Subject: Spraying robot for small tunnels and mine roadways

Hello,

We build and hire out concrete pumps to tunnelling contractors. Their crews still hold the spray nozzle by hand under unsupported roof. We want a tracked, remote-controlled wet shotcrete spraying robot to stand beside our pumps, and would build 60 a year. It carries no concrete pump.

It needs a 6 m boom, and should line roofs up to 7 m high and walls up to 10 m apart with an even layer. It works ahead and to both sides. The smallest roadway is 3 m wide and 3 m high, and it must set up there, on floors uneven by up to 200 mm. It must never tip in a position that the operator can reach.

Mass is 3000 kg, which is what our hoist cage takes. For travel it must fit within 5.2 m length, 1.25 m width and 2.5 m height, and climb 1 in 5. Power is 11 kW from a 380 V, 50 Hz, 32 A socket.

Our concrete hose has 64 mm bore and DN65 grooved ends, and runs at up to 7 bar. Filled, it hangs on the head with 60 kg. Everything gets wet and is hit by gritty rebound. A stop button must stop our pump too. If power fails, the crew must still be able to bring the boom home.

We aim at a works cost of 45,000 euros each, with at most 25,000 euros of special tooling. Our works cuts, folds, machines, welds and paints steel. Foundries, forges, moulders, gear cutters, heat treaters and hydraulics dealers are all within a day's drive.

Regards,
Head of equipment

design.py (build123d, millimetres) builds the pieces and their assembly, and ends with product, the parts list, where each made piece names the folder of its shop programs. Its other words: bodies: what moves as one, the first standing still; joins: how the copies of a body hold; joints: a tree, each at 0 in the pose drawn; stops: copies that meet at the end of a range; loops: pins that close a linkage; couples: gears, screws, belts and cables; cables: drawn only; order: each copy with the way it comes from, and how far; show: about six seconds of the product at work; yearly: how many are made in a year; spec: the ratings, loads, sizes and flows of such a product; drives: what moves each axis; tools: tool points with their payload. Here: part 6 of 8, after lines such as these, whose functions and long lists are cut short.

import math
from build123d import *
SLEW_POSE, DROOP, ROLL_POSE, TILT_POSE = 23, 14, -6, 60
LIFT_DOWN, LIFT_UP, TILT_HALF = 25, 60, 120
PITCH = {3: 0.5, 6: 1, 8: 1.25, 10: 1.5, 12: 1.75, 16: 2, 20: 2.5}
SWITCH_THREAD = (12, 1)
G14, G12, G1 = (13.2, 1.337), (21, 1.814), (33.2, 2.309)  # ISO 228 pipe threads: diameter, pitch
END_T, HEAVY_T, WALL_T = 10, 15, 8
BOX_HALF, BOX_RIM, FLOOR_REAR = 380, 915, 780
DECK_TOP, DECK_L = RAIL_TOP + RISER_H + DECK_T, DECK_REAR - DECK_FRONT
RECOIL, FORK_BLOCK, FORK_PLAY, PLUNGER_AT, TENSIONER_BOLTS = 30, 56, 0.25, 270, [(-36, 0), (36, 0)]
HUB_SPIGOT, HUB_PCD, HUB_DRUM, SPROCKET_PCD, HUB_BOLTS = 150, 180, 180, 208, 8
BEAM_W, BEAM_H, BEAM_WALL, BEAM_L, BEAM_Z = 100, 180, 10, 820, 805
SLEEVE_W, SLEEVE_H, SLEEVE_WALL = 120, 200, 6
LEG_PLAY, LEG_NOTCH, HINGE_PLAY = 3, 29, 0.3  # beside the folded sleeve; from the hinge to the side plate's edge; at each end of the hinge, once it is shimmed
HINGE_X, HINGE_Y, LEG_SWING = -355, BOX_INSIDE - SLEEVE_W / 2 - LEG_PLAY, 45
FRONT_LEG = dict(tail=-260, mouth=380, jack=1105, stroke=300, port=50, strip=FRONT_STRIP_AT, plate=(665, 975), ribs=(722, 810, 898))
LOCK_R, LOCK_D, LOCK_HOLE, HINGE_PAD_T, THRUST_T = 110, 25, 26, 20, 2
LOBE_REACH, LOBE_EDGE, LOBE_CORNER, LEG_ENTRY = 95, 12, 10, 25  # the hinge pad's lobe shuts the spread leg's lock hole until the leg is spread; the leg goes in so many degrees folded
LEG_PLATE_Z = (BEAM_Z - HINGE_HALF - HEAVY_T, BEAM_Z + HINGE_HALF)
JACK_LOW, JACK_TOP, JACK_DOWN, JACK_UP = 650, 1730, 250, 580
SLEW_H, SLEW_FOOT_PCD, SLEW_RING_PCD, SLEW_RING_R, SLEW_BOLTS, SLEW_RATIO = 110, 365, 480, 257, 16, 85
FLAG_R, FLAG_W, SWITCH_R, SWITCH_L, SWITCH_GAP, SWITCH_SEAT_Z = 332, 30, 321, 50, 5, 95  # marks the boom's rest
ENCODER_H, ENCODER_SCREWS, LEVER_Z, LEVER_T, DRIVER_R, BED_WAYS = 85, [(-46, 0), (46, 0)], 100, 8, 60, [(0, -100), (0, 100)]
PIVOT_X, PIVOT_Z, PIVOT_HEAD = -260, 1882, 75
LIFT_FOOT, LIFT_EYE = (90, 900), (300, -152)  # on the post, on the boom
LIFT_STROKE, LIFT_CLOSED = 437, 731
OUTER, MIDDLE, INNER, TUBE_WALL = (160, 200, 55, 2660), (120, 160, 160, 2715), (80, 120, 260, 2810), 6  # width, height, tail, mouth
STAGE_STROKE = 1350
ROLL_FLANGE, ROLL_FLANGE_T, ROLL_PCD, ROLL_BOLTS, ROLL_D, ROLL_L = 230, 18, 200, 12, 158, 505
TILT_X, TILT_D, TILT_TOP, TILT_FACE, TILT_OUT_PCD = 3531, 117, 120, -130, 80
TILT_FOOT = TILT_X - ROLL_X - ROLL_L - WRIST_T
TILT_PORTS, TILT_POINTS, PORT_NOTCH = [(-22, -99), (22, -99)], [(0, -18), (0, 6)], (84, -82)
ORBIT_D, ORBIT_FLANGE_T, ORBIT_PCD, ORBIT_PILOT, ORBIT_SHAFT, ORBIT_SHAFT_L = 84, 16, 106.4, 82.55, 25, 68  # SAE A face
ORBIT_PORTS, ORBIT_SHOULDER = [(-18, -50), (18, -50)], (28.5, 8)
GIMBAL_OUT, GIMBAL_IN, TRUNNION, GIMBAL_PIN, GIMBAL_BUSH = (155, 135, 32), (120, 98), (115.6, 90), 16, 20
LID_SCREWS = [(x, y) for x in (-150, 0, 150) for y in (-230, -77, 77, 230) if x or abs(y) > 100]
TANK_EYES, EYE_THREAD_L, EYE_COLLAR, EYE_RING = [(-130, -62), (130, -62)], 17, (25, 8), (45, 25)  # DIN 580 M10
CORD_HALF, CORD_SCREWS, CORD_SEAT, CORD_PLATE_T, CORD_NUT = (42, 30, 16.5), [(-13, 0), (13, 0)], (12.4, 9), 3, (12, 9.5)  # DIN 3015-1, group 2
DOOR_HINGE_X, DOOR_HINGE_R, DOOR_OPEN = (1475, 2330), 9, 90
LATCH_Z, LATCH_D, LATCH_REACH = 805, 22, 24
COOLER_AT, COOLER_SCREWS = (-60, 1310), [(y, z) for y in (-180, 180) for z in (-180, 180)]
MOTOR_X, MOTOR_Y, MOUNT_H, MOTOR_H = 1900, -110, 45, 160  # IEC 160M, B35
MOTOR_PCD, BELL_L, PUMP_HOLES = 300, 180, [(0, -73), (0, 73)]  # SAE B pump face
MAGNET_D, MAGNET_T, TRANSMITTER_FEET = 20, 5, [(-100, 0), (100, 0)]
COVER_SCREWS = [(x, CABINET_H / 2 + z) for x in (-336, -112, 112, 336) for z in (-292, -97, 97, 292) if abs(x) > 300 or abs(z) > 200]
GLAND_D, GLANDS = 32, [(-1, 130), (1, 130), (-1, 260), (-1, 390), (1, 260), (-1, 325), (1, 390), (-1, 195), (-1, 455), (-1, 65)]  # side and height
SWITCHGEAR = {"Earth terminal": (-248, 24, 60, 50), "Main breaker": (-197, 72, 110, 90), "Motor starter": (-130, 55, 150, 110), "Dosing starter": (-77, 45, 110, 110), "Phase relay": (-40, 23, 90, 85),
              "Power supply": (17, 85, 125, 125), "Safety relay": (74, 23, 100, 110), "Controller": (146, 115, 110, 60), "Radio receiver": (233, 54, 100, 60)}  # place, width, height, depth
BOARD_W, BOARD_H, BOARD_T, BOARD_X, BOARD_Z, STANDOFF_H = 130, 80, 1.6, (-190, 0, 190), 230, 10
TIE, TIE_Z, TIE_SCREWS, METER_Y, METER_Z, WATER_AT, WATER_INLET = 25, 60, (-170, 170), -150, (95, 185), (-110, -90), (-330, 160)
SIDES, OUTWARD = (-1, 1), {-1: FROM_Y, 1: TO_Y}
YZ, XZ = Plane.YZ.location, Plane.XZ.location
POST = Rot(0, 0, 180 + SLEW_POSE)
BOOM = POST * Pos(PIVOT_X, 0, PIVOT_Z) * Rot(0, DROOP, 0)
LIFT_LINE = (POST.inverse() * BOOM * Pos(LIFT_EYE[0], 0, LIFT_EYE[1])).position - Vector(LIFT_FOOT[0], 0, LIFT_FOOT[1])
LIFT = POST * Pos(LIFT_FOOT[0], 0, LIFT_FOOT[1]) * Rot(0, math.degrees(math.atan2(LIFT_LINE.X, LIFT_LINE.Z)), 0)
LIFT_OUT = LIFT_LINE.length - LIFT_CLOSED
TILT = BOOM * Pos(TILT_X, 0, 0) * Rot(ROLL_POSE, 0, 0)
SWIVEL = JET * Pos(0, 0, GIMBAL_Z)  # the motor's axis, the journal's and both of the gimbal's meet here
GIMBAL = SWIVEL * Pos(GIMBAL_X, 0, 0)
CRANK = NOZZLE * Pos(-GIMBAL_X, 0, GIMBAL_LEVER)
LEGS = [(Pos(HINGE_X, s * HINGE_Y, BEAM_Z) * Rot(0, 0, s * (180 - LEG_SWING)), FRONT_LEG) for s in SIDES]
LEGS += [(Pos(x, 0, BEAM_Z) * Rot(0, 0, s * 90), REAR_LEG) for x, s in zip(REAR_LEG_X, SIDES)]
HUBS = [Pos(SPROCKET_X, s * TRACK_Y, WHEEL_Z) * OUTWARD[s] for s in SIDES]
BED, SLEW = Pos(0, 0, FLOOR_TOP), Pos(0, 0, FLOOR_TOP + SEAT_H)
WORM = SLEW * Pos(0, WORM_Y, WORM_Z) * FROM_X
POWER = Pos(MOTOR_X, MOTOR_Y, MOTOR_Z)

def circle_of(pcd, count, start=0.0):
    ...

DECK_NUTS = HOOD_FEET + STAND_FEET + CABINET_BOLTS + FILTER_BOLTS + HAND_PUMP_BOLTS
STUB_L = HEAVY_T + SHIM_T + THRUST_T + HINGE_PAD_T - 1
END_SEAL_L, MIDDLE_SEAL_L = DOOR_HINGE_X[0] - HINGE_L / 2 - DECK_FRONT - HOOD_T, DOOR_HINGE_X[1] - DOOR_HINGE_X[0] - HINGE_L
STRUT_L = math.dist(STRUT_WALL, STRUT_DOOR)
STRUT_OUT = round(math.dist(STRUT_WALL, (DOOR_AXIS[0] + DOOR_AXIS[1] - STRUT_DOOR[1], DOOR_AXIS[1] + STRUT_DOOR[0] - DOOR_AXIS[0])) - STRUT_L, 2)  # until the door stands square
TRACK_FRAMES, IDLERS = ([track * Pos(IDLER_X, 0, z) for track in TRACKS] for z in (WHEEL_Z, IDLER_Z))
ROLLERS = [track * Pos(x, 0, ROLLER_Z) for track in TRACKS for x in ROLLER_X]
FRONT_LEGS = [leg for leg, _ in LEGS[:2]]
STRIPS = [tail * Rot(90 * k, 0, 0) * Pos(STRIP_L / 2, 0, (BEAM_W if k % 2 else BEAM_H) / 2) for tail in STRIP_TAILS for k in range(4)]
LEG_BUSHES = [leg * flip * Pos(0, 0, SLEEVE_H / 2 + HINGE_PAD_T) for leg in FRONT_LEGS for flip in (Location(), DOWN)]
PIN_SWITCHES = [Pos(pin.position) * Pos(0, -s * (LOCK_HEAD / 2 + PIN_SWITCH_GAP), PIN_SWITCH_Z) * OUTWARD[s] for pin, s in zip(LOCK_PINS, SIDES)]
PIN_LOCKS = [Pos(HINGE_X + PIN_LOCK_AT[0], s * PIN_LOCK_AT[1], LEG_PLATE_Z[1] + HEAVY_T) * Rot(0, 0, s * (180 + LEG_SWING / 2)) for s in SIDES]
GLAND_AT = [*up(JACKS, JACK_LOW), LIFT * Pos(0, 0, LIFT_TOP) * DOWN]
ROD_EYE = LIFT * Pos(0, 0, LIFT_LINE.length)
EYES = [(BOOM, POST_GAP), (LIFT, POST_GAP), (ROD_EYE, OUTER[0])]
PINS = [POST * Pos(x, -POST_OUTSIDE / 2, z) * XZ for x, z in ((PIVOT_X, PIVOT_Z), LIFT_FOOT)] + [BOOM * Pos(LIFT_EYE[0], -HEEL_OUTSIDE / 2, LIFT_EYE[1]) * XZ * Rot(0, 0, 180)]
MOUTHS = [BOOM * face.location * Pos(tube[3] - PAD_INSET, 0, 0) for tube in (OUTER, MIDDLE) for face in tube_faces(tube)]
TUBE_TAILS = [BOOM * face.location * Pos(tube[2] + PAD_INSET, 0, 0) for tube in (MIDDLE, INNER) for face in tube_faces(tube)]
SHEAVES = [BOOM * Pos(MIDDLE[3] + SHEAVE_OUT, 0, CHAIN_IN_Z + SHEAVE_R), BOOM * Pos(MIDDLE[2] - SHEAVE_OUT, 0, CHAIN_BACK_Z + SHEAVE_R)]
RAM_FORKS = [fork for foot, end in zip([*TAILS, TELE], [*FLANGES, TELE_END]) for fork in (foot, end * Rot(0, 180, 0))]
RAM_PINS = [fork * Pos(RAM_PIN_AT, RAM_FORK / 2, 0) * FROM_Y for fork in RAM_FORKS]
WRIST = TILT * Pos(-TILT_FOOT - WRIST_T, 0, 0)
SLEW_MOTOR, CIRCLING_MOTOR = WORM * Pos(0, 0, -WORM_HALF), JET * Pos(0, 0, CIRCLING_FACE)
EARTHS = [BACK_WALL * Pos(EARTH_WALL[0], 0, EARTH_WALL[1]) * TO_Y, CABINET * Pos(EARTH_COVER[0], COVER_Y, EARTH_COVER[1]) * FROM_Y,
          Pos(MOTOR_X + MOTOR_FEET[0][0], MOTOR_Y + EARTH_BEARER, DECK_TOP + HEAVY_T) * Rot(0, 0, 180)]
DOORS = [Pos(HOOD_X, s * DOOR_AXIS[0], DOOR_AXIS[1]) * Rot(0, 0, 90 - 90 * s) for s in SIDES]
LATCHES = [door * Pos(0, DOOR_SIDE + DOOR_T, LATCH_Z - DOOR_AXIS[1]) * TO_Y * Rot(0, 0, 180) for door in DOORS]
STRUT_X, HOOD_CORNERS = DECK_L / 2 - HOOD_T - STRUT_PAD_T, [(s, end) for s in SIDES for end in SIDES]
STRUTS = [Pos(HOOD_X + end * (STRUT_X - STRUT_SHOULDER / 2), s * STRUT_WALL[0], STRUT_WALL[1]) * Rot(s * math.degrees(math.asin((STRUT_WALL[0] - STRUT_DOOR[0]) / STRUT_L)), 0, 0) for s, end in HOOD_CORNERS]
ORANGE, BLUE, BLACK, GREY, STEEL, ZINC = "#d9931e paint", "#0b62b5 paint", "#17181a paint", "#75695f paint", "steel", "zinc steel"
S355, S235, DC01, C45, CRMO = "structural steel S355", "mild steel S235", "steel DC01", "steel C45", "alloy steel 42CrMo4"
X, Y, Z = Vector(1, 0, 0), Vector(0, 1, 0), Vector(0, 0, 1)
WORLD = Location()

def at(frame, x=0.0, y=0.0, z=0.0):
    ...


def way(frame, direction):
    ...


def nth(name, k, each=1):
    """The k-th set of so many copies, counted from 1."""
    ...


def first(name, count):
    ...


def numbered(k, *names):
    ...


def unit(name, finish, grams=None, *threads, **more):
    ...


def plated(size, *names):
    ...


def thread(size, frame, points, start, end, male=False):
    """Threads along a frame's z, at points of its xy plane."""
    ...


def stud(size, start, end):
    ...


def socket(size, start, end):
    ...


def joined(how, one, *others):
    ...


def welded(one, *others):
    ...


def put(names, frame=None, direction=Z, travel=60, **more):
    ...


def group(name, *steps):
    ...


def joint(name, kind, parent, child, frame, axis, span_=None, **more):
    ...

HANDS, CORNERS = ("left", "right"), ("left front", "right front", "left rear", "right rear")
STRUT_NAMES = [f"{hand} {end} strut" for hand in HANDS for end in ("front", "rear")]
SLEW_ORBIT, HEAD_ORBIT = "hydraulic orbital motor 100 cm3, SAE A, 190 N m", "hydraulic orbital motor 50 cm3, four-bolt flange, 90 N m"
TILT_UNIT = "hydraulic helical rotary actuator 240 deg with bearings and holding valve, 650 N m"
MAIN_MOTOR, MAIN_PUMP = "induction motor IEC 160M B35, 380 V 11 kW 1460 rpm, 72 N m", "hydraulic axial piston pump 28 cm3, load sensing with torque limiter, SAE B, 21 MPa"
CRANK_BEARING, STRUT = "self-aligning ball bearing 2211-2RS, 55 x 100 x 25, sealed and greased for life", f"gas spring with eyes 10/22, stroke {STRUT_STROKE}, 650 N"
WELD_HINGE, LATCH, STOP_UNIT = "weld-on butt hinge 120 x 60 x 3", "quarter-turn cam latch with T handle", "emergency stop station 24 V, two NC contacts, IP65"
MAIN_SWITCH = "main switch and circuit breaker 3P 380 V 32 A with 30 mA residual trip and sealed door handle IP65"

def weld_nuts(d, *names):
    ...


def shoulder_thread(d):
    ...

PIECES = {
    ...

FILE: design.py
    "Tilt actuator housing": unit(TILT_UNIT, ORANGE, 12000, thread(G14, YZ, TILT_POINTS, TILT_D / 2 - 2, TILT_D / 2 - 12.5), thread(G14, YZ, TILT_PORTS, -TILT_FOOT, 14 - TILT_FOOT)),
    "Tilt actuator shaft": unit(TILT_UNIT, ORANGE, 6000, thread(10, WORLD, circle_of(TILT_OUT_PCD, 6), TILT_FACE, TILT_FACE + 17)),
    "Oil fitting": unit("hose fitting G 1/4, straight, with ferrule", ZINC, 90, stud(G14, 0, -9)),
    "Test coupling": unit("self-closing test coupling G 1/4, long, with screw cap, 40 MPa", "blackened steel", 130, stud(G14, 0, -9)),
    "Port elbow": unit("adjustable elbow fitting G 1/4 for a hose's swivel nut", ZINC, 90, stud(G14, 0, -9)),
    "Circling motor": unit(HEAD_ORBIT, ORANGE, 4300, thread(G14, XZ, ORBIT_PORTS, ORBIT_D / 2 - 14, ORBIT_D / 2 - 27)),
    "Circling motor shaft": unit(HEAD_ORBIT, STEEL, 1000, socket(8, ORBIT_SHAFT_L, ORBIT_SHAFT_L - 20)),
    "Shaft washer": unit("shaft end washer 30 x 5, countersunk for M8", ZINC, 22),
    "Crank bearing inner ring": unit(CRANK_BEARING, STEEL, 500),
    "Crank bearing outer ring": unit(CRANK_BEARING, STEEL, 290),
    "Crank circlip": unit("shaft circlip DIN 471 55 x 2, groove 52 x 2.15", "blackened spring steel", 11, material="spring steel", flexible=True),
    "Crank seal": unit("rotary shaft seal 65 x 80 x 8, type AS, nbr", "black rubber", 28, material="rubber NBR"),
    "Cheek bush": unit("flanged plain bush 16 x 20 x 8, self-lubricating", "bronze", 12),
    "Ring bush": unit("flanged plain bush 16 x 20 x 17, self-lubricating", "bronze", 20),
    "Gimbal screw": unit("shoulder screw ISO 7379 16 x 12 M12, thread lock", "blackened steel", 65, shoulder_thread(GIMBAL_PIN)),
    "Trunnion screw": unit("shoulder screw ISO 7379 16 x 20 M12, thread lock", "blackened steel", 78, shoulder_thread(GIMBAL_PIN)),
    "Air hose tail": unit("hose tail G 1 x 32", ZINC, 260, stud(G1, 0, -16)),
    "Air port seal": unit("bonded seal washer G 1", ZINC, 11),
    "Water port seal": unit("bonded seal washer G 1/2", ZINC, 4),
    "Water hose tail": unit("hose tail G 1/2 x 20", ZINC, 90, stud(G12, 0, -14)),
    "Hose elbow": unit("concrete pipe elbow DN65, 45 deg, grooved ends", ORANGE, 1700),
    "Coupling half": unit("concrete pipe clamp DN65, two bolts, with gasket, half shell", ORANGE, 600),
    "Return filter": unit("return oil filter, tank top, 100 L/min, 25 um", BLACK, 2800),
    "Breather": unit("tank filler and breather G 1/2", BLACK, 350, stud(G12, 0, -10)),

    "Tank eye": unit("eye bolt DIN580 M10, 230 kg, steel C15E, zinc-plated", ZINC, 93, stud((10, PITCH[10]), 0, -EYE_THREAD_L)),
    "Sight gauge": unit("oil level gauge with thermometer, 195 mm", "white plastic", 300),
    **{name: unit("screw plug G 1/4 with sealing ring", ZINC, 20, stud(G14, 0, -12)) for name in ("Drain plug", "Gauge plug")},
    "Motor mount": unit("anti-vibration mount 70 x 45 M12", "black rubber", 380, stud(12, 0, -14), socket(12, MOUNT_H, MOUNT_H - 18)),
    "Suction hose grommet": unit("rubber grommet 42 x 76 for 5 mm plate", "black rubber", 45, material="rubber NBR"),
    "Side grommet": unit("rubber grommet strip for 5 mm plate, 470 long", "black rubber", 20, material="rubber NBR"),
    "Middle grommet": unit("rubber grommet strip for 5 mm plate, 910 long", "black rubber", 40, material="rubber NBR"),
    "Pump motor": unit(MAIN_MOTOR, "#4a6d8c paint", 82000),
    "Pump motor rotor": unit(MAIN_MOTOR, STEEL, 28000),
    "Shaft coupling": unit("jaw coupling size 38, bores 42 and 22.2, keyed", STEEL, 2600, thread(8, XZ, [(0, 85)], 40, 21)),
    "Bell housing": unit("bell housing 350 for SAE B pumps", "aluminium", 5200, thread(16, WORLD, circle_of(MOTOR_PCD, 4, 45), 0, 22), thread(12, WORLD, PUMP_HOLES, BELL_L, BELL_L - 22)),
    "Oil pump": unit(MAIN_PUMP, BLACK, 12500),
    "Oil pump rotor": unit(MAIN_PUMP, STEEL, 3500),
    "Boom valve bank": unit("hydraulic proportional valve bank, eight sections with hand levers, load sensing with shuttle valve, main relief 21 MPa and port reliefs, coils 24 V 0.8 A", "blackened steel", 28000),
    "Leg valve bank": unit("hydraulic solenoid valve bank, eight sections with hand levers, load sensing, coils 24 V 0.8 A", "blackened steel", 28000),
    "Pressure filter": unit("pressure oil filter 60 L/min, 10 um, with outlet check valve and pressure switch 24 V", BLACK, 5500),
    "Hand pump": unit("hydraulic hand pump, double acting, 12 cm3, with check valves and relief at 21 MPa", BLACK, 4200),
    "Oil cooler": unit("air oil cooler 400 x 400 with fan 24 V 80 W and finger guard", BLACK, 11000, thread(8, WORLD, COOLER_SCREWS, 0, 18)),
    "DIN rail": unit("top-hat rail EN 60715 35 x 7.5", ZINC, 190),
    "Main breaker": unit(MAIN_SWITCH, "light grey plastic", 700),
    "Main switch handle": unit(MAIN_SWITCH, "red plastic", 70),
    "Motor starter": unit("motor starter 380 V 11 kW: contactor with 24 V coil and overload relay 25 A", "dark grey plastic", 900),
    "Dosing starter": unit("motor starter 380 V 0.55 kW with fuses 4 A, overload relay and 24 V input", "dark grey plastic", 350),
    "Earth terminal": unit("earth terminal block 10 mm2, six ways", "green plastic", 90),
    "Phase relay": unit("phase sequence relay 380 V", "light grey plastic", 120),
    "Power supply": unit("power supply 380 V to 24 V 20 A 480 W, fused input and four fused outputs", "aluminium", 1500),
    "Safety relay": unit("emergency stop safety relay 24 V with monitored start, four contacts 8 A", "yellow plastic", 220),
    "Controller": unit("mobile controller 24 V with 18 PWM outputs and CANopen", "dark grey plastic", 650),
    "Radio receiver": unit("radio remote control receiver 24 V with stop output and relay output", "orange plastic", 350),
    "Radio transmitter": unit("radio remote control transmitter with joysticks, stop button and its own battery", "orange plastic", 1800),
    "Transmitter magnet": {"bought": f"MAGNET {MAGNET_D}x{MAGNET_T}"},
    "Standoff": unit("hexagon standoff M3 x 10, male and female", "brass", 2, stud(3, 0, -4), socket(3, STANDOFF_H, STANDOFF_H - 7)),
    "Cord grip": unit("cable gland M32 x 1.5 with strain relief", "black plastic", 40, stud((GLAND_D, 1.5), 0, -11)),
    "Cable gland": unit("cable gland M32 x 1.5 with an insert for three cables and blanking plugs", "black plastic", 35, stud((GLAND_D, 1.5), 0, -11)),
    "Gland nut": unit("gland lock nut M32 x 1.5", "black plastic", 6, socket((GLAND_D, 1.5), 0, 6)),
    "Hinge pin half": unit(WELD_HINGE, BLUE, 190, material=S235),
    "Hinge socket half": unit(WELD_HINGE, BLUE, 100, material=S235),
    "End hinge seal": unit(f"self-adhesive hollow P-section seal 19 x 40, EPDM, {END_SEAL_L:.0f} long", "black rubber", 55, material="rubber EPDM"),
    "Middle hinge seal": unit(f"self-adhesive hollow P-section seal 19 x 40, EPDM, {MIDDLE_SEAL_L:.0f} long", "black rubber", 130, material="rubber EPDM"),
    "Gas spring tube": unit(STRUT, BLACK, 380),
    "Gas spring rod": unit(STRUT, "chrome", 240),
    "Gas spring screw": unit("shoulder screw 10 x 16, M8, ISO 7379, 12.9", "blackened steel", 24, shoulder_thread(10)),
    "Latch body": unit(LATCH, "black plastic", 110, stud((LATCH_D, 1.5), 0, 4 - LATCH_REACH)),
    "Latch handle": unit(LATCH, "chrome", 70),
    "Latch cam": unit(LATCH, ZINC, 45),
    "Latch nut": unit("panel nut M22 x 1.5", ZINC, 10, socket((LATCH_D, 1.5), 0, 6)),
    "Stop station": unit(STOP_UNIT, "yellow plastic", 200),
    "Emergency stop button": unit(STOP_UNIT, "red plastic", 40),
    "Start station": unit("push-button station 24 V, one NO contact, IP65", "black plastic", 150),
    "Pump socket": unit("panel socket with cap, 24 V 10 A, IP67", "black plastic", 250),
    "Aerial": unit("puck aerial 433 MHz with M12 stud and coaxial lead", "black plastic", 60, stud((12, 1), 0, -12)),
    **{name: unit("inductive proximity switch M12, 24 V, range 8 mm", "brass", 30, stud(SWITCH_THREAD, 0, -SWITCH_L)) for name in ("Slew switch", "Home switch")},
    "Beam switch": unit("inductive proximity switch M12, flush, 24 V, range 8 mm, normally closed, IP67", "brass", 30, stud(SWITCH_THREAD, 0, -SWITCH_L)),
    "Lock pin switch": unit("inductive proximity switch M12, 24 V, range 4 mm, normally open, IP67", "brass", 30, stud(SWITCH_THREAD, 0, -SWITCH_L)),
    **{name: unit("panel nut M12 x 1", "brass", 5, socket(SWITCH_THREAD, 0, 6)) for name in ("Panel nut", "Switch nut")},
    "Earth lug": unit("crimp ring terminal M6, 4 to 6 mm2", "yellow plastic", 3),
    "Earth washer": unit("toothed lock washer DIN 6798 A 6.4", ZINC, 0.4),
    "Hose clamp": unit("split hose entry frame with six rubber inserts for 14 mm", "black plastic", 60),
    "Cord clamp plate": unit("weld plate DIN 3015-1 group 2 with two M6 nuts", STEEL, None, thread(6, WORLD, CORD_SCREWS, 0, CORD_NUT[1]), material=S235),
    "Cord clamp half": unit("clamp body half DIN 3015-1 group 2 for 16 mm cable, polypropylene", "black plastic", 10),
    "Mains plug": unit("mains plug IEC 60309 380 V 32 A 3P+E, IP67", "red plastic", 300),
    "Dosing pump": unit("water dosing pump with motor 380 V 0.55 kW and relief valve, 600 L/h at 10 bar", "#4a6d8c paint", 19000),
    "Flow meter": unit("float flow meter 600 L/h, panel mounted", "yellow plastic", 250, thread(6, WORLD, [(s * (METER_Z[1] - METER_Z[0]) / 2, 0) for s in SIDES], 0, 14)),
    "Water valve": unit("ball valve G 1/2 with lever and hose tail", "stainless steel", 900, stud(G12, 0, -14)),
    "Back nut": unit("back nut G 1/2", "brass", 12, socket(G12, 0, 6)),

    **weld_nuts(6, "Cabinet nut", "DIN rail nut", "Gable nut", "Earth nut"),
    **weld_nuts(8, "Deck nut", "Bearer nut", "Stand nut", "Door rib nut"),
    **weld_nuts(10, "Tank foot nut"),
    # Every screw of the running gear, legs, slew drive, boom, wrist, head and gas springs goes in with medium thread lock, though only some names say so
    **plated("ISO4017 M6x12", "Earth screw"),
    **plated("ISO4017 M6x20", "Link screw", "Scraper bolt"),
    **plated("ISO4017 M8x16", "Shield bolt", "Lid bolt", "Cooler bolt", "Anchor screw"),
    **plated("ISO4017 M8x20", "Stand bolt", "Cabinet bolt", "Hood bolt", "Nozzle clamp bolt"),
    **plated("ISO4017 M8x25", "Dosing pump bolt", "Pressure filter bolt"),
    **plated("ISO4017 M10x20", "Keeper bolt, thread lock", "Dosing tray bolt"),
    **plated("ISO4017 M10x30", "Tank bolt", "Circling motor screw"),
    **plated("ISO4017 M10x40", "Coupling bolt"),
    **plated("ISO4017 M12x25", "Stub pin bolt", "Tensioner bolt"),
    **plated("ISO4017 M12x30", "Ram foot bolt"),
    **plated("ISO4017 M12x35", "Motor foot bolt"),
    **plated("ISO4017 M12x40", "Telescope foot bolt", "Travel motor bolt"),
    **plated("ISO4017 M12x55", "Telescope end bolt"),
    **plated("ISO4017 M16x30", "Axle bolt"),
    **plated("ISO4017 M16x35", "Jack bolt", "Bell bolt"),
    **plated("ISO4017 M16x50", "Slew bed bolt"),
    **plated("ISO4762 M3x6", "Board screw"),
    **plated("ISO4762 M6x6", "Tail pad screw, thread lock"),
    **plated("ISO4762 M6x12", "DIN rail screw", "Sheave pin screw, thread lock"),
    **plated("ISO4762 M6x16", "Flow meter screw", "Rear panel screw", "Stop station screw", "Cabinet cover screw"),
    **plated("ISO4762 M6x25", "Hose clamp screw", "Cord clamp screw"),
    **plated("ISO4762 M8x20", "Return filter screw", "Dosing cover screw", "Encoder screw"),
    **plated("ISO4762 M8x25", "Valve bank screw", "Hand pump screw"),
    **plated("ISO4017 M8x40", "Encoder driver screw, thread lock"),
    **plated("ISO4762 M12x35", "Slew motor screw", "Roll flange screw", "Pump screw", "Rod end screw"),
    **plated("ISO4762 M12x40", "Sprocket screw", "Wrist screw"),
    **plated("ISO4762 M12x80", "Tilt foot screw"),
    **plated("ISO4762 M16x50", "Post screw"),
    **plated("ISO4762 M20x45", "Foot screw, thread lock", "Piston screw, thread lock"),
    **plated("ISO10642 M6x16", "Mouth pad screw"),
    **plated("ISO10642 M8x30", "Shaft bolt, thread lock"),
    **plated("ISO10642 M10x25", "Yoke screw"),
    **plated("ISO4026 M8x16", "Coupling set screw"),
    **plated("ISO4035 M8", "Nozzle clamp nut"),
    **plated("ISO4032 M10", "Coupling nut"),
    **plated("ISO4032 M12", "Chain nut"),
}

# ---- What moves as one
END = ("Front", "Front", "Rear", "Rear")
RIBS = [nth("Jack rib", 1, 3), nth("Jack rib", 2, 3), first("Jack rib", 10)[6:], first("Jack rib", 14)[10:]]
DOOR_RIBS = (2, 1, 3, 4)  # in the order of the gas springs


def leg_part(k, name):
    """A piece of which the front and the rear legs each have their own."""
    return f"{END[k - 1]} {name}-{2 - k % 2}"


def cylinder_seals(k):
    return numbered(k, "Rod wiper", "Rod seal")


def ram_end(n):
    """The n-th fork with its pin: each ram's foot, then its rod."""
    return numbered(n, "Ram fork", "Ram pin", "Ram pin circlip")


MIDDLE_STAGE = [*numbered(1, "Middle tube", "Middle collar"), *first("Middle scraper", 2), *first("Middle scraper plate", 2), *nth("Scraper bolt", 2, 4),
                *first("Head ear", 2), *first("Tail ear", 2), *first("Sheave pin", 2), *first("Sheave pin screw, thread lock", 2),
                *first("Tail pad", 4), *first("Tail pad screw, thread lock", 8), *nth("Mouth pad", 2, 4), *nth("Mouth pad screw", 2, 8)]
INNER_STAGE = [*numbered(1, "Inner tube", "Inner end", "Chain anchor", "Nose disc", "Nose tube", "Nose flange"), *numbered(2, "Chain bolt", "Chain nut"), *nth("Tail pad", 2, 4), *nth("Tail pad screw, thread lock", 2, 8)]
BODIES = {
    "frame": ["Rail-1"],
    **{f"{hand} sprocket": [*numbered(k, "Travel hub", "Sprocket"), *nth("Sprocket screw", k, HUB_BOLTS)] for k, hand in enumerate(HANDS, 1)},
    **{f"{hand} idler": [f"Idler-{k}"] for k, hand in enumerate(HANDS, 1)},
    **{f"{hand} fork": [f"Idler fork-{k}"] for k, hand in enumerate(HANDS, 1)},
    **{f"roller {k}": [f"Roller-{k}"] for k in range(1, len(ROLLERS) + 1)},
    **{f"{hand} leg": [*numbered(k, "Front sleeve", "Sleeve end", "Mouth strap", "Tail strap", "Front ram barrel", "Beam switch", "Switch nut"), *ram_end(2 * k - 1),
                       *(copy for name in ("Hinge pad", "Leg bush", "Hinge shim", "Ram foot bolt", "Port adaptor") for copy in nth(name, k, 2))] for k, hand in enumerate(HANDS, 1)},
    **{f"{hand} lock pin": [f"Lock pin-{k}"] for k, hand in enumerate(HANDS, 1)},
    **{f"{hand} pin lock": [f"Pin lock arm-{k}"] for k, hand in enumerate(HANDS, 1)},
    **{f"{corner} beam": [*(leg_part(k, name) for name in ("beam", "ram rod", "jack plate")), *RIBS[k - 1], *nth("Beam strip", k, 4), *nth("Jack bolt", k, 4), *cylinder_seals(k), *ram_end(2 * k),
                          *(copy for name in ("Port boss", "Rod end screw", "Jack pressure sensor") for copy in nth(name, k, 2)),
                          *numbered(k, "Beam flange", "Jack barrel", "Jack cap", "Jack gland", "Jack gland O-ring", "Jack gland back-up ring", "Holding valve", "Banjo bolt", "Pipe elbow")] for k, corner in enumerate(CORNERS, 1)},
    **{f"{corner} foot": numbered(k, "Jack rod", "Jack piston", "Jack piston seal", "Piston O-ring", "Piston screw, thread lock", "Foot", "Foot screw, thread lock") + nth("Piston back-up ring", k, 2)
       for k, corner in enumerate(CORNERS, 1)},
    "slew worm": numbered(1, "Slew worm", "Slew motor shaft"),
    "encoder shaft": ["Slew encoder shaft-1"],
    "post": [*numbered(1, "Slew ring", "Post base", "Post front", "Post back", "Encoder driver screw, thread lock"), "Hose hanger-2", "Hose hanger-3", *first("Post screw", SLEW_BOLTS), *first("Post cheek", 2),
             *first("Post pin", 2), *first("Keeper", 2), *first("Keeper bolt, thread lock", 4), *first("Grease nipple", 2)],
    "lift barrel": [*numbered(1, "Foot eye", "Lift cap", "Lift barrel", "Lift gland", "Lift gland O-ring", "Lift gland back-up ring"), *first("Gauge plug", 2), *cylinder_seals(5), *nth("Port boss", 5, 2),
                    *numbered(5, "Holding valve", "Banjo bolt", "Pipe elbow"), *nth("Pivot bush", 2, 2)],
    "lift rod": [*numbered(1, "Lift rod", "Rod eye", "Lift piston", "Lift piston seal"), *numbered(5, "Piston O-ring", "Piston screw, thread lock"), *nth("Piston back-up ring", 5, 2), *nth("Pivot bush", 3, 2)],
    "boom": [*numbered(1, "Outer tube", "Pivot boss", "Cylinder foot", "Chain lug", "Chain bolt", "Chain nut", "Rod pin", "Telescope barrel", "Shield"), *numbered(3, "Chain nut", "Keeper", "Grease nipple"),
             "Chain anchor-2", *first("Anchor screw", 3), *nth("Keeper bolt, thread lock", 3, 2), *first("Heel plate", 2), *first("Pivot bush", 2), *numbered(1, "Hose hanger", "Hose saddle", "Outer collar", "Home switch"),
             *(copy for name in ("Foot gusset", "Lug gusset", "Outer scraper", "Outer scraper plate") for copy in first(name, 2)), *first("Scraper bolt", 4), "Panel nut-4", "Panel nut-5", *nth("Port adaptor", 5, 2),
             *first("Hose comb", 2), *first("Hose clamp", 2), *first("Hose clamp screw", 4), *first("Shield bearer", 3), *first("Bearer nut", 6), *first("Shield bolt", 6),
             *first("Mouth pad", 4), *first("Mouth pad screw", 8), *first("Telescope foot bolt", 2), *ram_end(9)],
    "middle stage": [*MIDDLE_STAGE, "Telescope rod-1", *ram_end(10), *first("Telescope end bolt", 2)],
    "head sheave": numbered(1, "Sheave", "Sheave bush"),
    "tail sheave": numbered(2, "Sheave", "Sheave bush"),
    "inner stage": [*INNER_STAGE, "Roll actuator housing-1", *first("Roll flange screw", ROLL_BOLTS)],
    "wrist": [*numbered(1, "Roll actuator shaft", "Wrist plate", "Tilt actuator housing"), *first("Wrist screw", 6), *first("Tilt foot screw", 4), *first("Test coupling", 2), *first("Port elbow", 2)],
    "head": [*numbered(1, "Tilt actuator shaft", "Yoke top", "Yoke face", "Circling motor"), *first("Yoke cheek", 2), *first("Yoke screw", 6), *first("Circling motor screw", 4), *first("Oil fitting", 2), *first("Cheek bush", 2)],
    "eccentric": numbered(1, "Circling motor shaft", "Eccentric", "Shaft washer", "Shaft bolt, thread lock", "Crank bearing inner ring", "Crank circlip"),
    "gimbal": ["Gimbal ring-1", *first("Gimbal screw", 2), *first("Ring bush", 2)],
    "nozzle": [*numbered(1, "Trunnion block", "Mixing tube", "Nozzle link", "Crank bearing outer ring", "Injector", "Air ring", "Air hose tail", "Water hose tail", "Nozzle collar", "Nozzle", "Hose elbow"), *first("Link screw", 6),
               *numbered(1, "Link cover", "Crank seal", "Air port seal", "Water port seal", "Ring nut"),
               *numbered(1, "Rear injector O-ring", "Front injector O-ring"), *(copy for name in ("Trunnion screw", "Nozzle clamp bolt", "Nozzle clamp nut", "Coupling half", "Coupling bolt", "Coupling nut") for copy in first(name, 2))],
    "pump shaft": numbered(1, "Pump motor rotor", "Shaft coupling", "Coupling set screw", "Oil pump rotor"),
    **{f"{hand} door": [*numbered(k, "Door", "Latch body", "Latch nut"), *nth("Door rail", k, 2), *nth("Door rib", k, 2), *nth("Door rib nut", k, 2), *nth("Hinge socket half", k, 2),
                        f"Gas spring screw-{4 * k - 2}", f"Gas spring screw-{4 * k}"] for k, hand in enumerate(HANDS, 1)},
    **{f"{hand} latch": numbered(k, "Latch handle", "Latch cam") for k, hand in enumerate(HANDS, 1)},
    **{f"{name} {part}": [f"Gas spring {part}-{k}"] for k, name in enumerate(STRUT_NAMES, 1) for part in ("tube", "rod")},
}

JOINS = [
    *welded("Shelf-1", "Nose plate-1", *first("Shelf hanger", 2)),
    *welded("Nose plate-1", "Slew bed-1", *first("Nose gusset", 2)), *welded("Slew bed-1", *first("Nose gusset", 2), *first("Sleeve cradle", 2)),
    *welded("Slew bed-1", "Lower front wall-1", "Switch bracket-1", "Slew seat-1", "Hose hanger-4", "Hose hanger-5", *first("Side plate", 2)),
    *welded("Leg plate-1", "Lower front wall-1", "Upper front wall-1", *first("Side plate", 2)),
    *welded("Leg plate-2", "Upper front wall-1", *first("Side plate", 2), *first("Switch lug", 2)),
    *welded("Deck-1", *first("Deck riser", 2), *first("Motor bearer", 2), *first("Door striker", 2)), *welded("Deck-1", *first("Deck nut", len(DECK_NUTS))),
    *welded("Post base-1", "Post back-1", *first("Post cheek", 2)), *welded("Post cheek-2", "Hose hanger-2", "Hose hanger-3"),
    *welded("Lift barrel-1", "Lift cap-1", *nth("Port boss", 5, 2)), *welded("Lift cap-1", "Foot eye-1"), *welded("Lift rod-1", "Rod eye-1"),
    *joined("press", "Pivot boss-1", *nth("Pivot bush", 1, 2)), *joined("press", "Foot eye-1", *nth("Pivot bush", 2, 2)), *joined("press", "Rod eye-1", *nth("Pivot bush", 3, 2)),
    *welded("Outer tube-1", *numbered(1, "Cylinder foot", "Chain lug", "Hose hanger", "Outer collar"), *first("Heel plate", 2), *first("Shield bearer", 3), *first("Hose comb", 2)),
    *welded("Hose comb-2", "Hose saddle-1"), *joined("glue", "Roof-1", *first("End hinge seal", 4), *first("Middle hinge seal", 2)),
    *welded("Pivot boss-1", *first("Heel plate", 2)), *joined("press", "Lift gland-1", "Rod seal-5"),
    *welded("Middle tube-1", "Middle collar-1", *first("Tail ear", 2)), *welded("Middle collar-1", *first("Head ear", 2)),
    *welded("Inner tube-1", *numbered(1, "Inner end", "Chain anchor", "Nose disc")), *welded("Nose tube-1", "Nose disc-1", "Nose flange-1"),
    *welded("Mixing tube-1", *numbered(1, "Trunnion block", "Nozzle link")), *welded("Yoke top-1", "Yoke face-1"),
    *joined("press", "Nozzle link-1", "Crank seal-1"), *joined("press", "Eccentric-1", "Crank bearing inner ring-1"),
    *joined("glue", "Radio transmitter-1", *first("Transmitter magnet", 2)), *joined("magnet", "Cabinet roof-1", *first("Transmitter magnet", 2)),
    *welded("Tank shell-1", *numbered(1, "Tank back", "Tank baffle", "Tank roof", "Suction socket"), *first("Tank end", 2), *first("Tank foot", 2), *first("Port boss", 13)[10:], *nth("Port boss", 8, 2)),
    *welded("Tank roof-1", "Tank back-1", *first("Tank end", 2)), *welded("Tank back-1", "Port boss-14", "Cord clamp plate-1", *first("Tank end", 2)),
    *welded("Cabinet body-1", "Cabinet foot-1", "Cabinet roof-1", "Earth nut-1", *nth("Cabinet nut", 7, 2), *first("DIN rail nut", 2)), *welded("Cabinet cover-1", "Earth nut-2"),
    *welded("Cabinet flange-1", *numbered(1, "Cabinet body", "Cabinet foot", "Cabinet roof"), *first("Cabinet nut", len(COVER_SCREWS))),
    *joined("snap", "DIN rail-1", *numbered(1, *SWITCHGEAR)),
    *welded("Roof-1", *numbered(1, "Front gable", "Rear gable", "Rest post"), *first("Purlin", 2), *first("Rest bearer", 2), *first("Hinge pin half", 4)), *welded("Rest post-1", "Rest cradle-1"),
    *welded("Front gable-1", *first("Purlin", 2), *first("Hood post", 2), "Strut pad-1", "Strut pad-3"),
    *welded("Rear gable-1", *first("Purlin", 2), *nth("Hood post", 2, 2), "Strut pad-2", "Strut pad-4"), *welded("Rear gable-1", *first("Gable nut", 6)),
    *welded("Dosing tray-1", *first("Dosing tie", 2)),
    *(join for k in (1, 2, 3) for join in welded(f"Shield bearer-{k}", *nth("Bearer nut", k, 2))),
    *(join for k in (1, 2) for join in (
        *welded(f"Rail-{k}", *numbered(1, "Nose plate", "Tail plate", "Slew bed"), *first("Bulkhead", 2), *numbered(k, "Shelf hanger", "Deck riser")),
        *welded(f"Track frame-{k}", *first("Bulkhead", 2), *nth("Track cheek", k, 2), *numbered(k, "Tensioner stop", "Track frame end", "Belt skid", "Drive plate")),
        *welded(f"Track cheek-{k + 1}", *first("Bulkhead", 2), f"Drive plate-{k}"), *welded("Bulkhead-2", f"Drive plate-{k}"),
        *welded(f"Tensioner stop-{k}", *nth("Track cheek", k, 2)), *welded(f"Track frame end-{k}", *nth("Track cheek", k, 2)),
        *welded(f"Front sleeve-{k}", *numbered(k, "Sleeve end", "Mouth strap", "Tail strap"), *nth("Hinge pad", k, 2)),
        *welded(f"Rear sleeve-{k}", *numbered(k + 2, "Sleeve end", "Mouth strap", "Tail strap"), *first("Sleeve cradle", 2)),
        *welded(f"Valve stand-{k}", *nth("Stand nut", k, 4)), *welded(f"Tank foot-{k}", f"Tank foot nut-{k}", f"Tank foot nut-{k + 2}"),
        *welded(f"Purlin-{k}", f"Hood post-{k}", f"Hood post-{k + 2}", *first("Rest bearer", 2)),
        *welded(f"Foot gusset-{k}", "Outer tube-1", "Cylinder foot-1"), *welded(f"Lug gusset-{k}", "Outer tube-1", "Chain lug-1"),
        *welded(f"Post cheek-{k}", "Post front-1", "Post back-1"), *welded(f"Yoke cheek-{k}", "Yoke top-1", "Yoke face-1"),
        *joined("press", f"Sheave-{k}", f"Sheave bush-{k}"), *joined("clamp", f"Coupling half-{k}", "Mixing tube-1", "Hose elbow-1"),
        *joined("press", f"Yoke cheek-{k}", f"Cheek bush-{k}"), *joined("press", "Gimbal ring-1", f"Ring bush-{k}"),
        *welded(f"Door-{k}", *nth("Door rail", k, 2), *nth("Door rib", k, 2), *nth("Hinge socket half", k, 2)), *welded(f"Door rail-{2 * k}", *nth("Door rib", k, 2)))),
    *(join for k in (1, 2, 3, 4) for join in (
        *joined("press", f"Hinge pad-{k}", f"Leg bush-{k}"), *joined("press", f"Jack gland-{k}", f"Rod seal-{k}"), *welded(leg_part(k, "beam"), f"Beam flange-{k}", *nth("Beam strip", k, 4)),
        *welded(f"Track cheek-{k}", *nth("Fork guide", k, 2)), *welded(f"Door rib-{DOOR_RIBS[k - 1]}", f"Door rib nut-{k}"),
        *welded(f"Jack barrel-{k}", f"Jack cap-{k}", *nth("Port boss", k, 2), *RIBS[k - 1]), *welded(leg_part(k, "jack plate"), *RIBS[k - 1]))),
]

# ---- Axes
def lifted(degrees):
    """The lift cylinder's stroke that raises the boom so far from where it stands."""
    eye = (Pos(PIVOT_X, 0, PIVOT_Z) * Rot(0, DROOP - degrees, 0) * Pos(LIFT_EYE[0], 0, LIFT_EYE[1])).position
    return round(math.dist((eye.X, eye.Z), LIFT_FOOT) - LIFT_LINE.length, 1)


def swing_until(along, across, wall):
    """The degrees by which a point of a leg swings until it lies so far to the side of the hinge."""
    return round(math.degrees(math.asin(wall / math.hypot(along, across)) - math.atan2(across, along)), 2)


# A front leg swings past both of its lock holes before it meets anything, whatever its tube measures: the pin alone sets it.
LEG_RANGE = (-swing_until(LOBE_REACH - LOBE_CORNER * math.tan(math.radians(LEG_SWING / 2)), LOBE_EDGE - LOBE_CORNER, HINGE_X + BOX_HALF - WALL_T - LOBE_CORNER),
             LEG_SWING + swing_until(-FRONT_LEG["tail"], SLEEVE_W / 2, SLEEVE_W / 2 + LEG_PLAY))
LIFT_RANGE, STROKE_RANGE = (DROOP - LIFT_DOWN, DROOP + LIFT_UP), (-round(LIFT_OUT, 2), round(LIFT_STROKE - LIFT_OUT, 2))
JOINTS = [
    joint("slew", "hinge", "frame", "post", SLEW, Z, (-180 - SLEW_POSE, 180 - SLEW_POSE)),
    joint("lift", "hinge", "post", "boom", BOOM, -Y, LIFT_RANGE),
    joint("telescope", "slide", "boom", "middle stage", BOOM * Pos(OUTER[3] / 2, 0, 0), X, (0, STAGE_STROKE)),
    joint("second stage", "slide", "middle stage", "inner stage", BOOM * Pos(MIDDLE[3] / 2, 0, 0), X, (0, STAGE_STROKE)),
    joint("roll", "hinge", "inner stage", "wrist", WRIST, X, (-180 - ROLL_POSE, 180 - ROLL_POSE)),
    joint("tilt", "hinge", "wrist", "head", TILT, Z, (-TILT_HALF - TILT_POSE, TILT_HALF - TILT_POSE)),
    joint("circling", "hinge", "head", "eccentric", CIRCLING_MOTOR, Z),
    joint("nozzle pitch", "hinge", "head", "gimbal", SWIVEL, Y, (-5, 5)),
    joint("nozzle yaw", "hinge", "gimbal", "nozzle", GIMBAL, X, (-9, 0.5)),
    joint("slew worm", "hinge", "frame", "slew worm", WORM, Z),
    joint("slew encoder", "hinge", "frame", "encoder shaft", BED, Z),
    joint("lift foot", "hinge", "post", "lift barrel", LIFT, Y, (-4.2, 6.5)),
    joint("lift stroke", "slide", "lift barrel", "lift rod", GLAND_AT[4], -Z, STROKE_RANGE),
    joint("head sheave", "hinge", "middle stage", "head sheave", SHEAVES[0], -Y),
    joint("tail sheave", "hinge", "middle stage", "tail sheave", SHEAVES[1], Y),
    joint("pump", "hinge", "frame", "pump shaft", POWER, X),
    *(joint(f"roller {k}", "hinge", "frame", f"roller {k}", roller, -Y) for k, roller in enumerate(ROLLERS, 1)),
    *(entry for k, (hand, s) in enumerate(zip(HANDS, SIDES)) for entry in (
        joint(f"{hand} track", "hinge", "frame", f"{hand} sprocket", HUBS[k], -s * Z),
        joint(f"{hand} recoil", "slide", "frame", f"{hand} fork", IDLERS[k], X, (0, RECOIL), holds_by=numbered(k + 1, "Track tensioner", "Idler fork")),
        joint(f"{hand} idler", "hinge", f"{hand} fork", f"{hand} idler", IDLERS[k], -Y),
        joint(f"{hand} pin lock", "hinge", "frame", f"{hand} pin lock", PIN_LOCKS[k], -s * Z, (0, 90), holds_by=numbered(k + 1, "Pin lock", "Pin lock arm")),
        joint(f"{hand} lock pin", "slide", "frame", f"{hand} lock pin", FRONT_LEGS[k] * Pos(-LOCK_R, 0, LEG_PLATE_Z[1] - BEAM_Z), Z, (0, 60), loose=True, after={f"{hand} pin lock": 90}),
        joint(f"{hand} leg", "hinge", "frame", f"{hand} leg", FRONT_LEGS[k], s * Z, LEG_RANGE, after={f"{hand} front jack": JACK_UP, "lift stroke": lifted(30)}, holds_by=[f"Lock pin-{k + 1}", f"Hinge pad-{2 * k + 1}"]),
        joint(f"{hand} latch", "hinge", f"{hand} door", f"{hand} latch", LATCHES[k], Z, (0, 90), holds_by=numbered(k + 1, "Latch body", "Latch handle")),
        joint(f"{hand} door", "hinge", "frame", f"{hand} door", DOORS[k], X, (0, DOOR_OPEN), after={f"{hand} latch": 90}, holds_by=numbered(2 * k + 1, "Gas spring tube", "Gas spring rod")))),
    *(entry for name, strut, (s, _) in zip(STRUT_NAMES, STRUTS, HOOD_CORNERS) for entry in (
        joint(name, "hinge", "frame", f"{name} tube", strut, -s * X, (0, 11.3)),
        joint(f"{name} stroke", "slide", f"{name} tube", f"{name} rod", strut * Pos(0, 0, STRUT_L / 2), Z, (0, STRUT_OUT)))),
    *(entry for k, (corner, (leg, size)) in enumerate(zip(CORNERS, LEGS)) for entry in (
        joint(f"{corner} beam", "slide", f"{HANDS[k]} leg" if k < 2 else "frame", f"{corner} beam", leg * Pos(size["mouth"], 0, 0), X, (-size["stroke"], 0), after={f"{corner} jack": JACK_UP}),
        joint(f"{corner} jack", "slide", f"{corner} beam", f"{corner} foot", GLAND_AT[k], Z, (-JACK_DOWN, JACK_UP)))),
]
STOPS = [
    *({"joint": "lift stroke", "at": end, "between": ["Lift piston-1", stop]} for end, stop in zip(STROKE_RANGE, ("Lift cap-1", "Lift gland-1"))),
    {"joint": "telescope", "at": 0, "between": ["Telescope rod-1", "Telescope barrel-1"]},
    {"joint": "telescope", "at": STAGE_STROKE, "between": ["Telescope rod-1", "Telescope barrel-1"]},
    *({"joint": f"{corner} beam", "at": end, "between": [leg_part(k, "ram rod"), leg_part(k, "ram barrel")]} for k, corner in enumerate(CORNERS, 1) for end in (-LEGS[k - 1][1]["stroke"], 0)),
    *({"joint": f"{corner} jack", "at": end, "between": numbered(k, "Jack piston", stop)} for k, corner in enumerate(CORNERS, 1) for end, stop in ((-JACK_DOWN, "Jack gland"), (JACK_UP, "Jack cap"))),
    *({"joint": f"{hand} leg", "at": LEG_RANGE[0], "between": [f"Hinge pad-{2 * k - 1}", "Upper front wall-1"]} for k, hand in enumerate(HANDS, 1)),
    *({"joint": f"{hand} leg", "at": LEG_RANGE[1], "between": numbered(k, "Front sleeve", "Side plate")} for k, hand in enumerate(HANDS, 1)),
    *({"joint": f"{hand} recoil", "at": end, "between": numbered(k, "Idler fork", "Track tensioner")} for k, hand in enumerate(HANDS, 1) for end in (0, RECOIL)),
    *({"joint": f"{hand} door", "at": DOOR_OPEN, "between": numbered(2 * k - 1, "Gas spring rod", "Gas spring tube")} for k, hand in enumerate(HANDS, 1)),
]
LOOPS = [
    {"between": ["boom", "lift rod"], "at": at(ROD_EYE), "axis": way(POST, Y)},
    {"between": ["eccentric", "nozzle"], "at": at(CRANK), "axis": way(CRANK, Z), "type": "ball"},
    {"between": ["encoder shaft", "post"], "at": at(BED * POST, 0, DRIVER_R, LEVER_Z + LEVER_T / 2), "axis": [0, 0, 1], "type": "slot", "along": way(POST, Y)},
    *({"between": [f"{HANDS[k // 2]} door", f"{name} rod"], "at": at(STRUTS[k], z=STRUT_L), "axis": [1, 0, 0]} for k, name in enumerate(STRUT_NAMES)),
]
COUPLES = [
    {"follows": "slew worm", "drive": "slew", "ratio": SLEW_RATIO, "between": ["Slew worm-1", "Slew ring-1"], "unit": True},
    {"follows": "second stage", "drive": "telescope", "ratio": 1, "cable": True},
    *({"follows": f"{hand} idler", "drive": f"{hand} track", "between": numbered(k, "Idler", "Sprocket"), "belt": f"Track belt-{k}"} for k, hand in enumerate(HANDS, 1)),
]
DRIVES = [  # rated at 16 MPa, peak at the main relief's 21 MPa; port reliefs hold the orbital motors to 14 MPa, and the telescope to 10 MPa, which puts 15.6 kN in its chain
    # The lift pulls down with 27 kN at most, so a boom that is driven on into its rest puts 9 kN on it.
    {"joint": "slew", "by": ["Slew motor-1", "Slew motor shaft-1"], "rated": 5000, "peak": 6500, "speed": 6, "brake": True},
    {"joint": "lift stroke", "by": ["Lift barrel-1", "Lift rod-1"], "rated": 125000, "peak": 165000, "speed": 22, "brake": True},
    {"joint": "telescope", "by": ["Telescope barrel-1", "Telescope rod-1"], "rated": 28000, "peak": 31000, "speed": 75, "brake": True},
    {"joint": "roll", "by": ["Roll actuator housing-1", "Roll actuator shaft-1"], "rated": 990, "peak": 1300, "speed": 30, "brake": True},
    {"joint": "tilt", "by": ["Tilt actuator housing-1", "Tilt actuator shaft-1"], "rated": 500, "peak": 650, "speed": 30, "brake": True},
    {"joint": "circling", "by": ["Circling motor-1", "Circling motor shaft-1"], "rated": 68, "peak": 90, "speed": 360},
    {"joint": "pump", "by": ["Pump motor-1", "Pump motor rotor-1"], "rated": 72, "peak": 150, "speed": 8760},
    *({"joint": f"{hand} track", "by": numbered(k, "Travel motor", "Travel hub"), "rated": 1900, "peak": 2500, "speed": 50, "brake": True} for k, hand in enumerate(HANDS, 1)),
    *({"joint": f"{corner} beam", "by": [leg_part(k, "ram barrel"), leg_part(k, "ram rod")], "rated": 20000, "peak": 26000, "speed": 60} for k, corner in enumerate(CORNERS, 1)),
    *({"joint": f"{corner} jack", "by": numbered(k, "Jack barrel", "Jack rod"), "rated": 80000, "peak": 105000, "speed": 40, "brake": True} for k, corner in enumerate(CORNERS, 1)),
]


# ---- Order of assembly
def fit(name, frame, direction=Z, travel=60, *steps):
    """A group that is built aside and then put in."""
    return group(name, *steps), put(f"@{name}", frame, direction, travel)


def each_way(name, start, frames, travel=60, count=1):
    """Copies, so many to a frame, each from its own frame's +z."""
    return [put([f"{name}-{start + k * count + n}" for n in range(count)], frame, Z, travel) for k, frame in enumerate(frames)]


def moved(names, frame, x):
    return {name: [round(x * v, 3) for v in way(frame, X)] for name in names}


def piston_and_gland(k, kind, n):
    """Seals go into gland and piston; both are threaded on the rod's inner end."""
    frame, copy = GLAND_AT[k - 1], lambda name: f"{kind} {name}-{n}"
    return (*fit(f"gland {k}", frame, Z, 1200, put(copy("gland")), put(f"Rod seal-{k}", frame, -Z, 45), put(f"Rod wiper-{k}", frame, -Z, 15), put(copy("gland back-up ring"), frame, Z, 70), put(copy("gland O-ring"), frame, Z, 70)),
            *fit(f"piston {k}", frame, Z, 30, put(copy("piston")), put(copy("piston seal"), frame, Z, 40), put(nth("Piston back-up ring", k, 2), frame, -Z, 15), put(f"Piston O-ring-{k}", frame, -Z, 15)),
            put(f"Piston screw, thread lock-{k}", frame, Z, 70))


def track(k):
    side, hub = SIDES[k - 1] * Y, HUBS[k - 1]
    return (put(numbered(k, "Idler fork", "Idler", "Track tensioner"), WORLD, -X, 700), put(nth("Tensioner bolt", k, 2), path=[[30, 0, 0], [0, 0, -200]]),
            *(put(numbered(n, "Roller axle", "Roller"), WORLD, -Z, 120) for n in range(4 * k - 3, 4 * k + 1)), put(nth("Axle shim", k, 4) + nth("Axle shim", k + 2, 4), WORLD, -Z, 60),
            put(nth("Axle bolt", k, 4), WORLD, -Y, 35), put(nth("Axle bolt", k + 2, 4), WORLD, Y, 35),
            put(numbered(k, "Travel motor", "Travel hub"), WORLD, side, 360), put(nth("Travel motor bolt", k, HUB_BOLTS), hub, -Z, 180),
            put(f"Sprocket-{k}", hub, Z, 120), put(nth("Sprocket screw", k, HUB_BOLTS), hub, Z, 45),
            put(f"Track belt-{k}", in_place="wound"))  # an endless belt, levered over the slack idler


def front_leg(k):
    leg, s = FRONT_LEGS[k - 1], SIDES[k - 1]
    return (group(f"swing sleeve {k}", put(f"Front sleeve-{k}"), put(f"Sleeve end-{k}", leg, -X), put([f"Mouth strap-{k}", f"Hinge pad-{2 * k - 1}"], leg, Z), put([f"Tail strap-{k}", f"Hinge pad-{2 * k}"], leg, -Z),
                  put(f"Leg bush-{2 * k - 1}", leg, Z, 20), put(f"Leg bush-{2 * k}", leg, -Z, 20), *each_way("Hinge shim", 2 * k - 1, LEG_BUSHES[2 * k - 2:2 * k], 10), *ram(k)),
            put(f"@swing sleeve {k}", leg * Rot(0, 0, s * LEG_ENTRY), X, 520, turn={"at": at(leg), "axis": [0, 0, s], "angle": LEG_ENTRY}),
            put(f"Stub pin-{2 * k - 1}", WORLD, Z, 40), put(f"Stub pin-{2 * k}", path=[[0, 0, -STUB_L - 2], [-150, 0, 0]]),
            put(nth("Stub pin bolt", 2 * k - 1, 4), WORLD, Z, 30), put(nth("Stub pin bolt", 2 * k, 4), WORLD, -Z, 27), put(f"Grease nipple-{2 * k + 2}", WORLD, Z, 15), put(f"Grease nipple-{2 * k + 3}", WORLD, -Z, 15), put(f"Lock pin-{k}", WORLD, Z, 40),
            put(f"Lock pin switch-{k}", PIN_SWITCHES[k - 1], -Z, 35), put(f"Switch nut-{k + 4}", PIN_SWITCHES[k - 1], -Z, 35),
            put(numbered(k, "Pin lock", "Pin lock arm"), WORLD, Z, 30, turn={"at": at(PIN_LOCKS[k - 1]), "axis": [0, 0, -s], "angle": 90}))


def forked(k, barrel, rod):
    """A ram is pinned into both of its forks before it goes in."""
    return put([barrel, rod]), *(step for n in (2 * k - 1, 2 * k) for step in (put(f"Ram fork-{n}", RAM_FORKS[n - 1], -X), put(f"Ram pin-{n}", RAM_PINS[n - 1], -Z), put(f"Ram pin circlip-{n}", RAM_PINS[n - 1], Z, 15)))

def ram(k):
    leg = LEGS[k - 1][0]
    return (*fit(f"ram {k}", leg, X, 900, *forked(k, leg_part(k, "ram barrel"), leg_part(k, "ram rod"))), put(nth("Ram foot bolt", k, 2), leg, -X, 35), put(nth("Port adaptor", k, 2), WORLD, -Z, 60))


def beam_and_jack(k):
    leg = LEGS[k - 1][0]
    return (*fit(f"beam {k}", leg, X, BEAM_L + 20, put(leg_part(k, "beam")), put(f"Beam flange-{k}", leg, X), *each_way("Beam strip", 4 * k - 3, STRIPS[4 * k - 4:4 * k], 20)),
            put(nth("Rod end screw", k, 2), leg, X, 45), put(f"Beam switch-{k}", WORLD, Z, 15), put(f"Switch nut-{k}", WORLD, Z, 50),
            *fit(f"jack {k}", leg, X, 60, put(f"Jack barrel-{k}"), put(f"Jack cap-{k}", leg, Z), put(nth("Port boss", k, 2), leg, -X, 20), put(RIBS[k - 1], leg, -X), put(leg_part(k, "jack plate"), leg, -X),
                 *fit(f"jack rod {k}", leg, -Z, 460, put(f"Jack rod-{k}"), *piston_and_gland(k, "Jack", k)), put(f"Foot-{k}", leg, -Z, 30), put(f"Foot screw, thread lock-{k}", leg, -Z, 70),
                 put(f"Holding valve-{k}", leg, -X), put([f"Banjo bolt-{k}", *nth("Jack pressure sensor", k, 2)], leg, -X), put(f"Pipe elbow-{k}", path=[way(leg, -12 * X), way(leg, 100 * Y)])),
            put(nth("Jack bolt", k, 4), leg, -X, 40))


def pinned(k, pin):
    frame = PINS[k - 1]
    return put(pin, frame, Z, 240), put(f"Keeper-{k}", path=[way(frame, -12 * Y), way(frame, 40 * Z)]), put(nth("Keeper bolt, thread lock", k, 2), frame, Z, 25), put(f"Grease nipple-{k}", frame, Z, 15)


def bushed(k):
    frame = EYES[k - 1][0]
    return put(f"Pivot bush-{2 * k - 1}", frame, -Y, 45), put(f"Pivot bush-{2 * k}", frame, Y, 45)


def sheave(k, side):
    return (*fit(f"sheave {k}", BOOM, side, 100, put(f"Sheave-{k}"), put(f"Sheave bush-{k}", BOOM, Y, 35)), put(f"Sheave pin-{k}", BOOM, Y, 60), put(f"Sheave pin screw, thread lock-{k}", BOOM, Y, 15))


def tail_pads(k):
    frames = TUBE_TAILS[4 * k - 4:4 * k]
    return *each_way("Tail pad screw, thread lock", 8 * k - 7, frames, 20, 2), *each_way("Tail pad", 4 * k - 3, frames, 20)


def mouth_pads(k, drawn_out):
    return put(nth("Mouth pad", k, 4), BOOM, X, 120, aside=drawn_out), *each_way("Mouth pad screw", 8 * k - 7, MOUTHS[4 * k - 4:4 * k], 20, 2)


def scrapers(k, tube, **more):
    """The halves close round the tube from both sides."""
    halves = [put(f"{tube} {name}-{n}", path=[way(BOOM, ahead * X), way(BOOM, 140 * s * Y)], **more) for name in ("scraper", "scraper plate") for n, s in enumerate(SIDES, 1) for ahead in [30 if more else 0.5]]
    return *halves, put(nth("Scraper bolt", k, 4), BOOM, X, 22, **more)


def earthed(k):
    return [put(f"Earth {part}-{k}", EARTHS[k - 1], Z, 15) for part in ("lug", "washer", "screw")]


def door(k):
    frame, latch, struts = DOORS[k - 1], LATCHES[k - 1], ((2 * k - 1, 1), (2 * k, -1))
    return (*(step for n, inward in struts for step in (put(numbered(n, "Gas spring tube", "Gas spring rod"), path=[[40 * inward, 0, 0], way(frame, 200 * Y)]), put(f"Gas spring screw-{2 * n - 1}", WORLD, inward * X, 25))),
            *fit(f"door {k}", WORLD, Z, 1150, put(f"Door-{k}"), put(nth("Door rib", k, 2), frame, -Y - Z, 100), put(nth("Door rail", k, 2), frame, -Y - Z),
                 *(put(f"Door rib nut-{n}", WORLD, inward * X, 15) for n, inward in struts),
                 put(numbered(k, "Latch body", "Latch handle"), latch, Z, 40), put(f"Latch nut-{k}", latch, -Z, 40), put(f"Latch cam-{k}", latch, -Z, 15)),
            *(put(numbered(n, "Hinge pin half", "Hinge socket half"), WORLD, Z, 30) for n in (2 * k - 1, 2 * k)), put([*nth("End hinge seal", k, 2), f"Middle hinge seal-{k}"], WORLD, Z, 30),
            *(put(f"Gas spring screw-{2 * n}", path=[[50 * inward, 0, 0], way(frame, -250 * Y), [-150 if inward > 0 else -DECK_L - 50, 0, 0]]) for n, inward in struts))


UNDER_HANGER = ["Post screw-6", "Post screw-7"]
LOOSE_MIDDLE = MIDDLE_STAGE + INNER_STAGE + BODIES["head sheave"] + BODIES["tail sheave"]
ORDER = [
    # the welded chassis
    put("Rail-1"), put(first("Bulkhead", 2), WORLD, Y, 200), put("Rail-2", WORLD, Z, 200), put("Nose plate-1", WORLD, -X), put("Tail plate-1", WORLD, X), put(first("Shelf hanger", 2), WORLD, -Z), put("Shelf-1", WORLD, -Z),
    put("Slew bed-1", WORLD), put(first("Nose gusset", 2), WORLD, -X, 120),
    put(["Lower front wall-1", "Switch bracket-1", "Slew seat-1", "Hose hanger-4", "Hose hanger-5"], WORLD), put("Leg plate-1", WORLD), put("Upper front wall-1", WORLD), put("Leg plate-2", WORLD),
    put(first("Switch lug", 2), WORLD), put("Side plate-1", WORLD, -Y), put("Side plate-2", WORLD, Y),
    put(first("Sleeve cradle", 2), WORLD), *(step for k in (1, 2) for step in fit(f"rear sleeve {k}", WORLD, Z, 220, put(f"Rear sleeve-{k}"), put(f"Sleeve end-{k + 2}", LEGS[k + 1][0], -X), put(f"Mouth strap-{k + 2}", WORLD), put(f"Tail strap-{k + 2}", WORLD, -Z))),
    put(first("Deck riser", 2), WORLD), *fit("deck", WORLD, Z, 100, put("Deck-1"), put(first("Deck nut", len(DECK_NUTS)), WORLD, -Z, 10)), put(first("Motor bearer", 2) + first("Door striker", 2), WORLD),
    *(step for k, s in enumerate(SIDES, 1) for step in fit(f"track frame {k}", WORLD, s * Y, 300, put(f"Track frame-{k}"), put(numbered(k, "Tensioner stop", "Track frame end"), WORLD, -Z, 80), put(nth("Track cheek", k, 2), WORLD, -Z, 140),
                                                           put(nth("Fork guide", k, 4), WORLD, -X, 250), put(f"Belt skid-{k}", WORLD), put(f"Drive plate-{k}", WORLD, -s * Y))),
    # running gear, slew drive, post and lift cylinder
    *track(1), *track(2),
    *fit("slew switch", WORLD, Z, 40, put("Slew switch-1"), put("Panel nut-2", WORLD, Z, 25)), put("Panel nut-3", path=[[0, 0, -25], [-70, 0, 0], [0, 0, 100]]),
    *fit("slew drive", WORLD, Z, 600, put(numbered(1, "Slew housing", "Slew ring", "Slew worm")), put(numbered(1, "Slew motor", "Slew motor shaft"), WORM, -Z, 80), put(first("Slew motor screw", 2), WORM, -Z, 40)),
    put(first("Slew bed bolt", SLEW_BOLTS), path=[[0, 0, -55], [80, 0, 0], [0, 0, -250]]),
    put(numbered(1, "Slew encoder", "Slew encoder shaft"), WORLD, Z, 150), put(first("Encoder screw", 2), WORLD, Z, 30),
    *fit("post", WORLD, Z, 500, put("Post base-1"), put("Post cheek-1", WORLD), put(["Post front-1", "Post back-1"], POST, Y, 220), put("Post cheek-2", POST, Y), put(["Hose hanger-2", "Hose hanger-3"], POST, Y)),
    put("Encoder driver screw, thread lock-1", WORLD, Z, 1000), put([name for name in first("Post screw", SLEW_BOLTS) if name not in UNDER_HANGER], WORLD, Z, 55),
    put(UNDER_HANGER, path=[way(POST, 550 * Z), way(POST, 110 * Y), way(POST, 500 * Z)]),
    *fit("lift cylinder", LIFT, Z, 200, put("Lift barrel-1"), put("Lift cap-1", LIFT, -Z), put("Foot eye-1", LIFT, -Z), put(nth("Port boss", 5, 2), LIFT, X, 20), *bushed(2),
         *fit("lift rod", LIFT, Z, 620, put("Lift rod-1"), put("Rod eye-1", LIFT), *bushed(3), *piston_and_gland(5, "Lift", 1)), put("Holding valve-5", LIFT, X), put(["Banjo bolt-5", *first("Gauge plug", 2)], LIFT, X), put("Pipe elbow-5", LIFT, X, 15)),
    *pinned(2, "Post pin-2"),
    # the legs
    *front_leg(1), *front_leg(2), *ram(3), *ram(4), *(step for k in (1, 2, 3, 4) for step in beam_and_jack(k)),
    # tank, power unit, valves and cabinet
    *fit("tank", WORLD, Z, 500, put("Tank shell-1"), put("Tank baffle-1", WORLD, Z, 400), put("Tank back-1", WORLD, X), put("Tank end-1", WORLD, -Y), put("Tank end-2", WORLD, Y), put("Tank roof-1", WORLD), put(first("Tank foot", 2), WORLD, -Z),
         put(nth("Tank foot nut", 1, 2), path=[[0, 0, 5], [-80, 0, 0]]), put(nth("Tank foot nut", 2, 2), path=[[0, 0, 5], [80, 0, 0]]),
         put(nth("Port boss", 6, 2), WORLD, -X, 20), put("Port boss-13", WORLD, -Z, 20), put(["Suction socket-1", "Port boss-14", "Cord clamp plate-1", *nth("Port boss", 8, 2)], WORLD, X, 20), put("Drain plug-1", WORLD, -Z, 20),
         put("Sight gauge-1", WORLD, -X), put(["Banjo bolt-6", "Banjo bolt-7"], WORLD, -X), put("Lid gasket-1", WORLD), put("Tank lid-1", WORLD), put(first("Lid bolt", len(LID_SCREWS)), WORLD, Z, 20),
         put("Return filter-1", WORLD, Z, 320), put(first("Return filter screw", 4), WORLD, Z, 25), put("Breather-1", WORLD, Z, 20), put(first("Tank eye", 2), WORLD, Z, 25)),
    put(first("Tank bolt", 4), WORLD, -Z, 35), put(first("Motor mount", 4), WORLD, Z, 20), put([*numbered(1, "Suction hose grommet", "Middle grommet"), *first("Side grommet", 2)], WORLD, Z, 12),
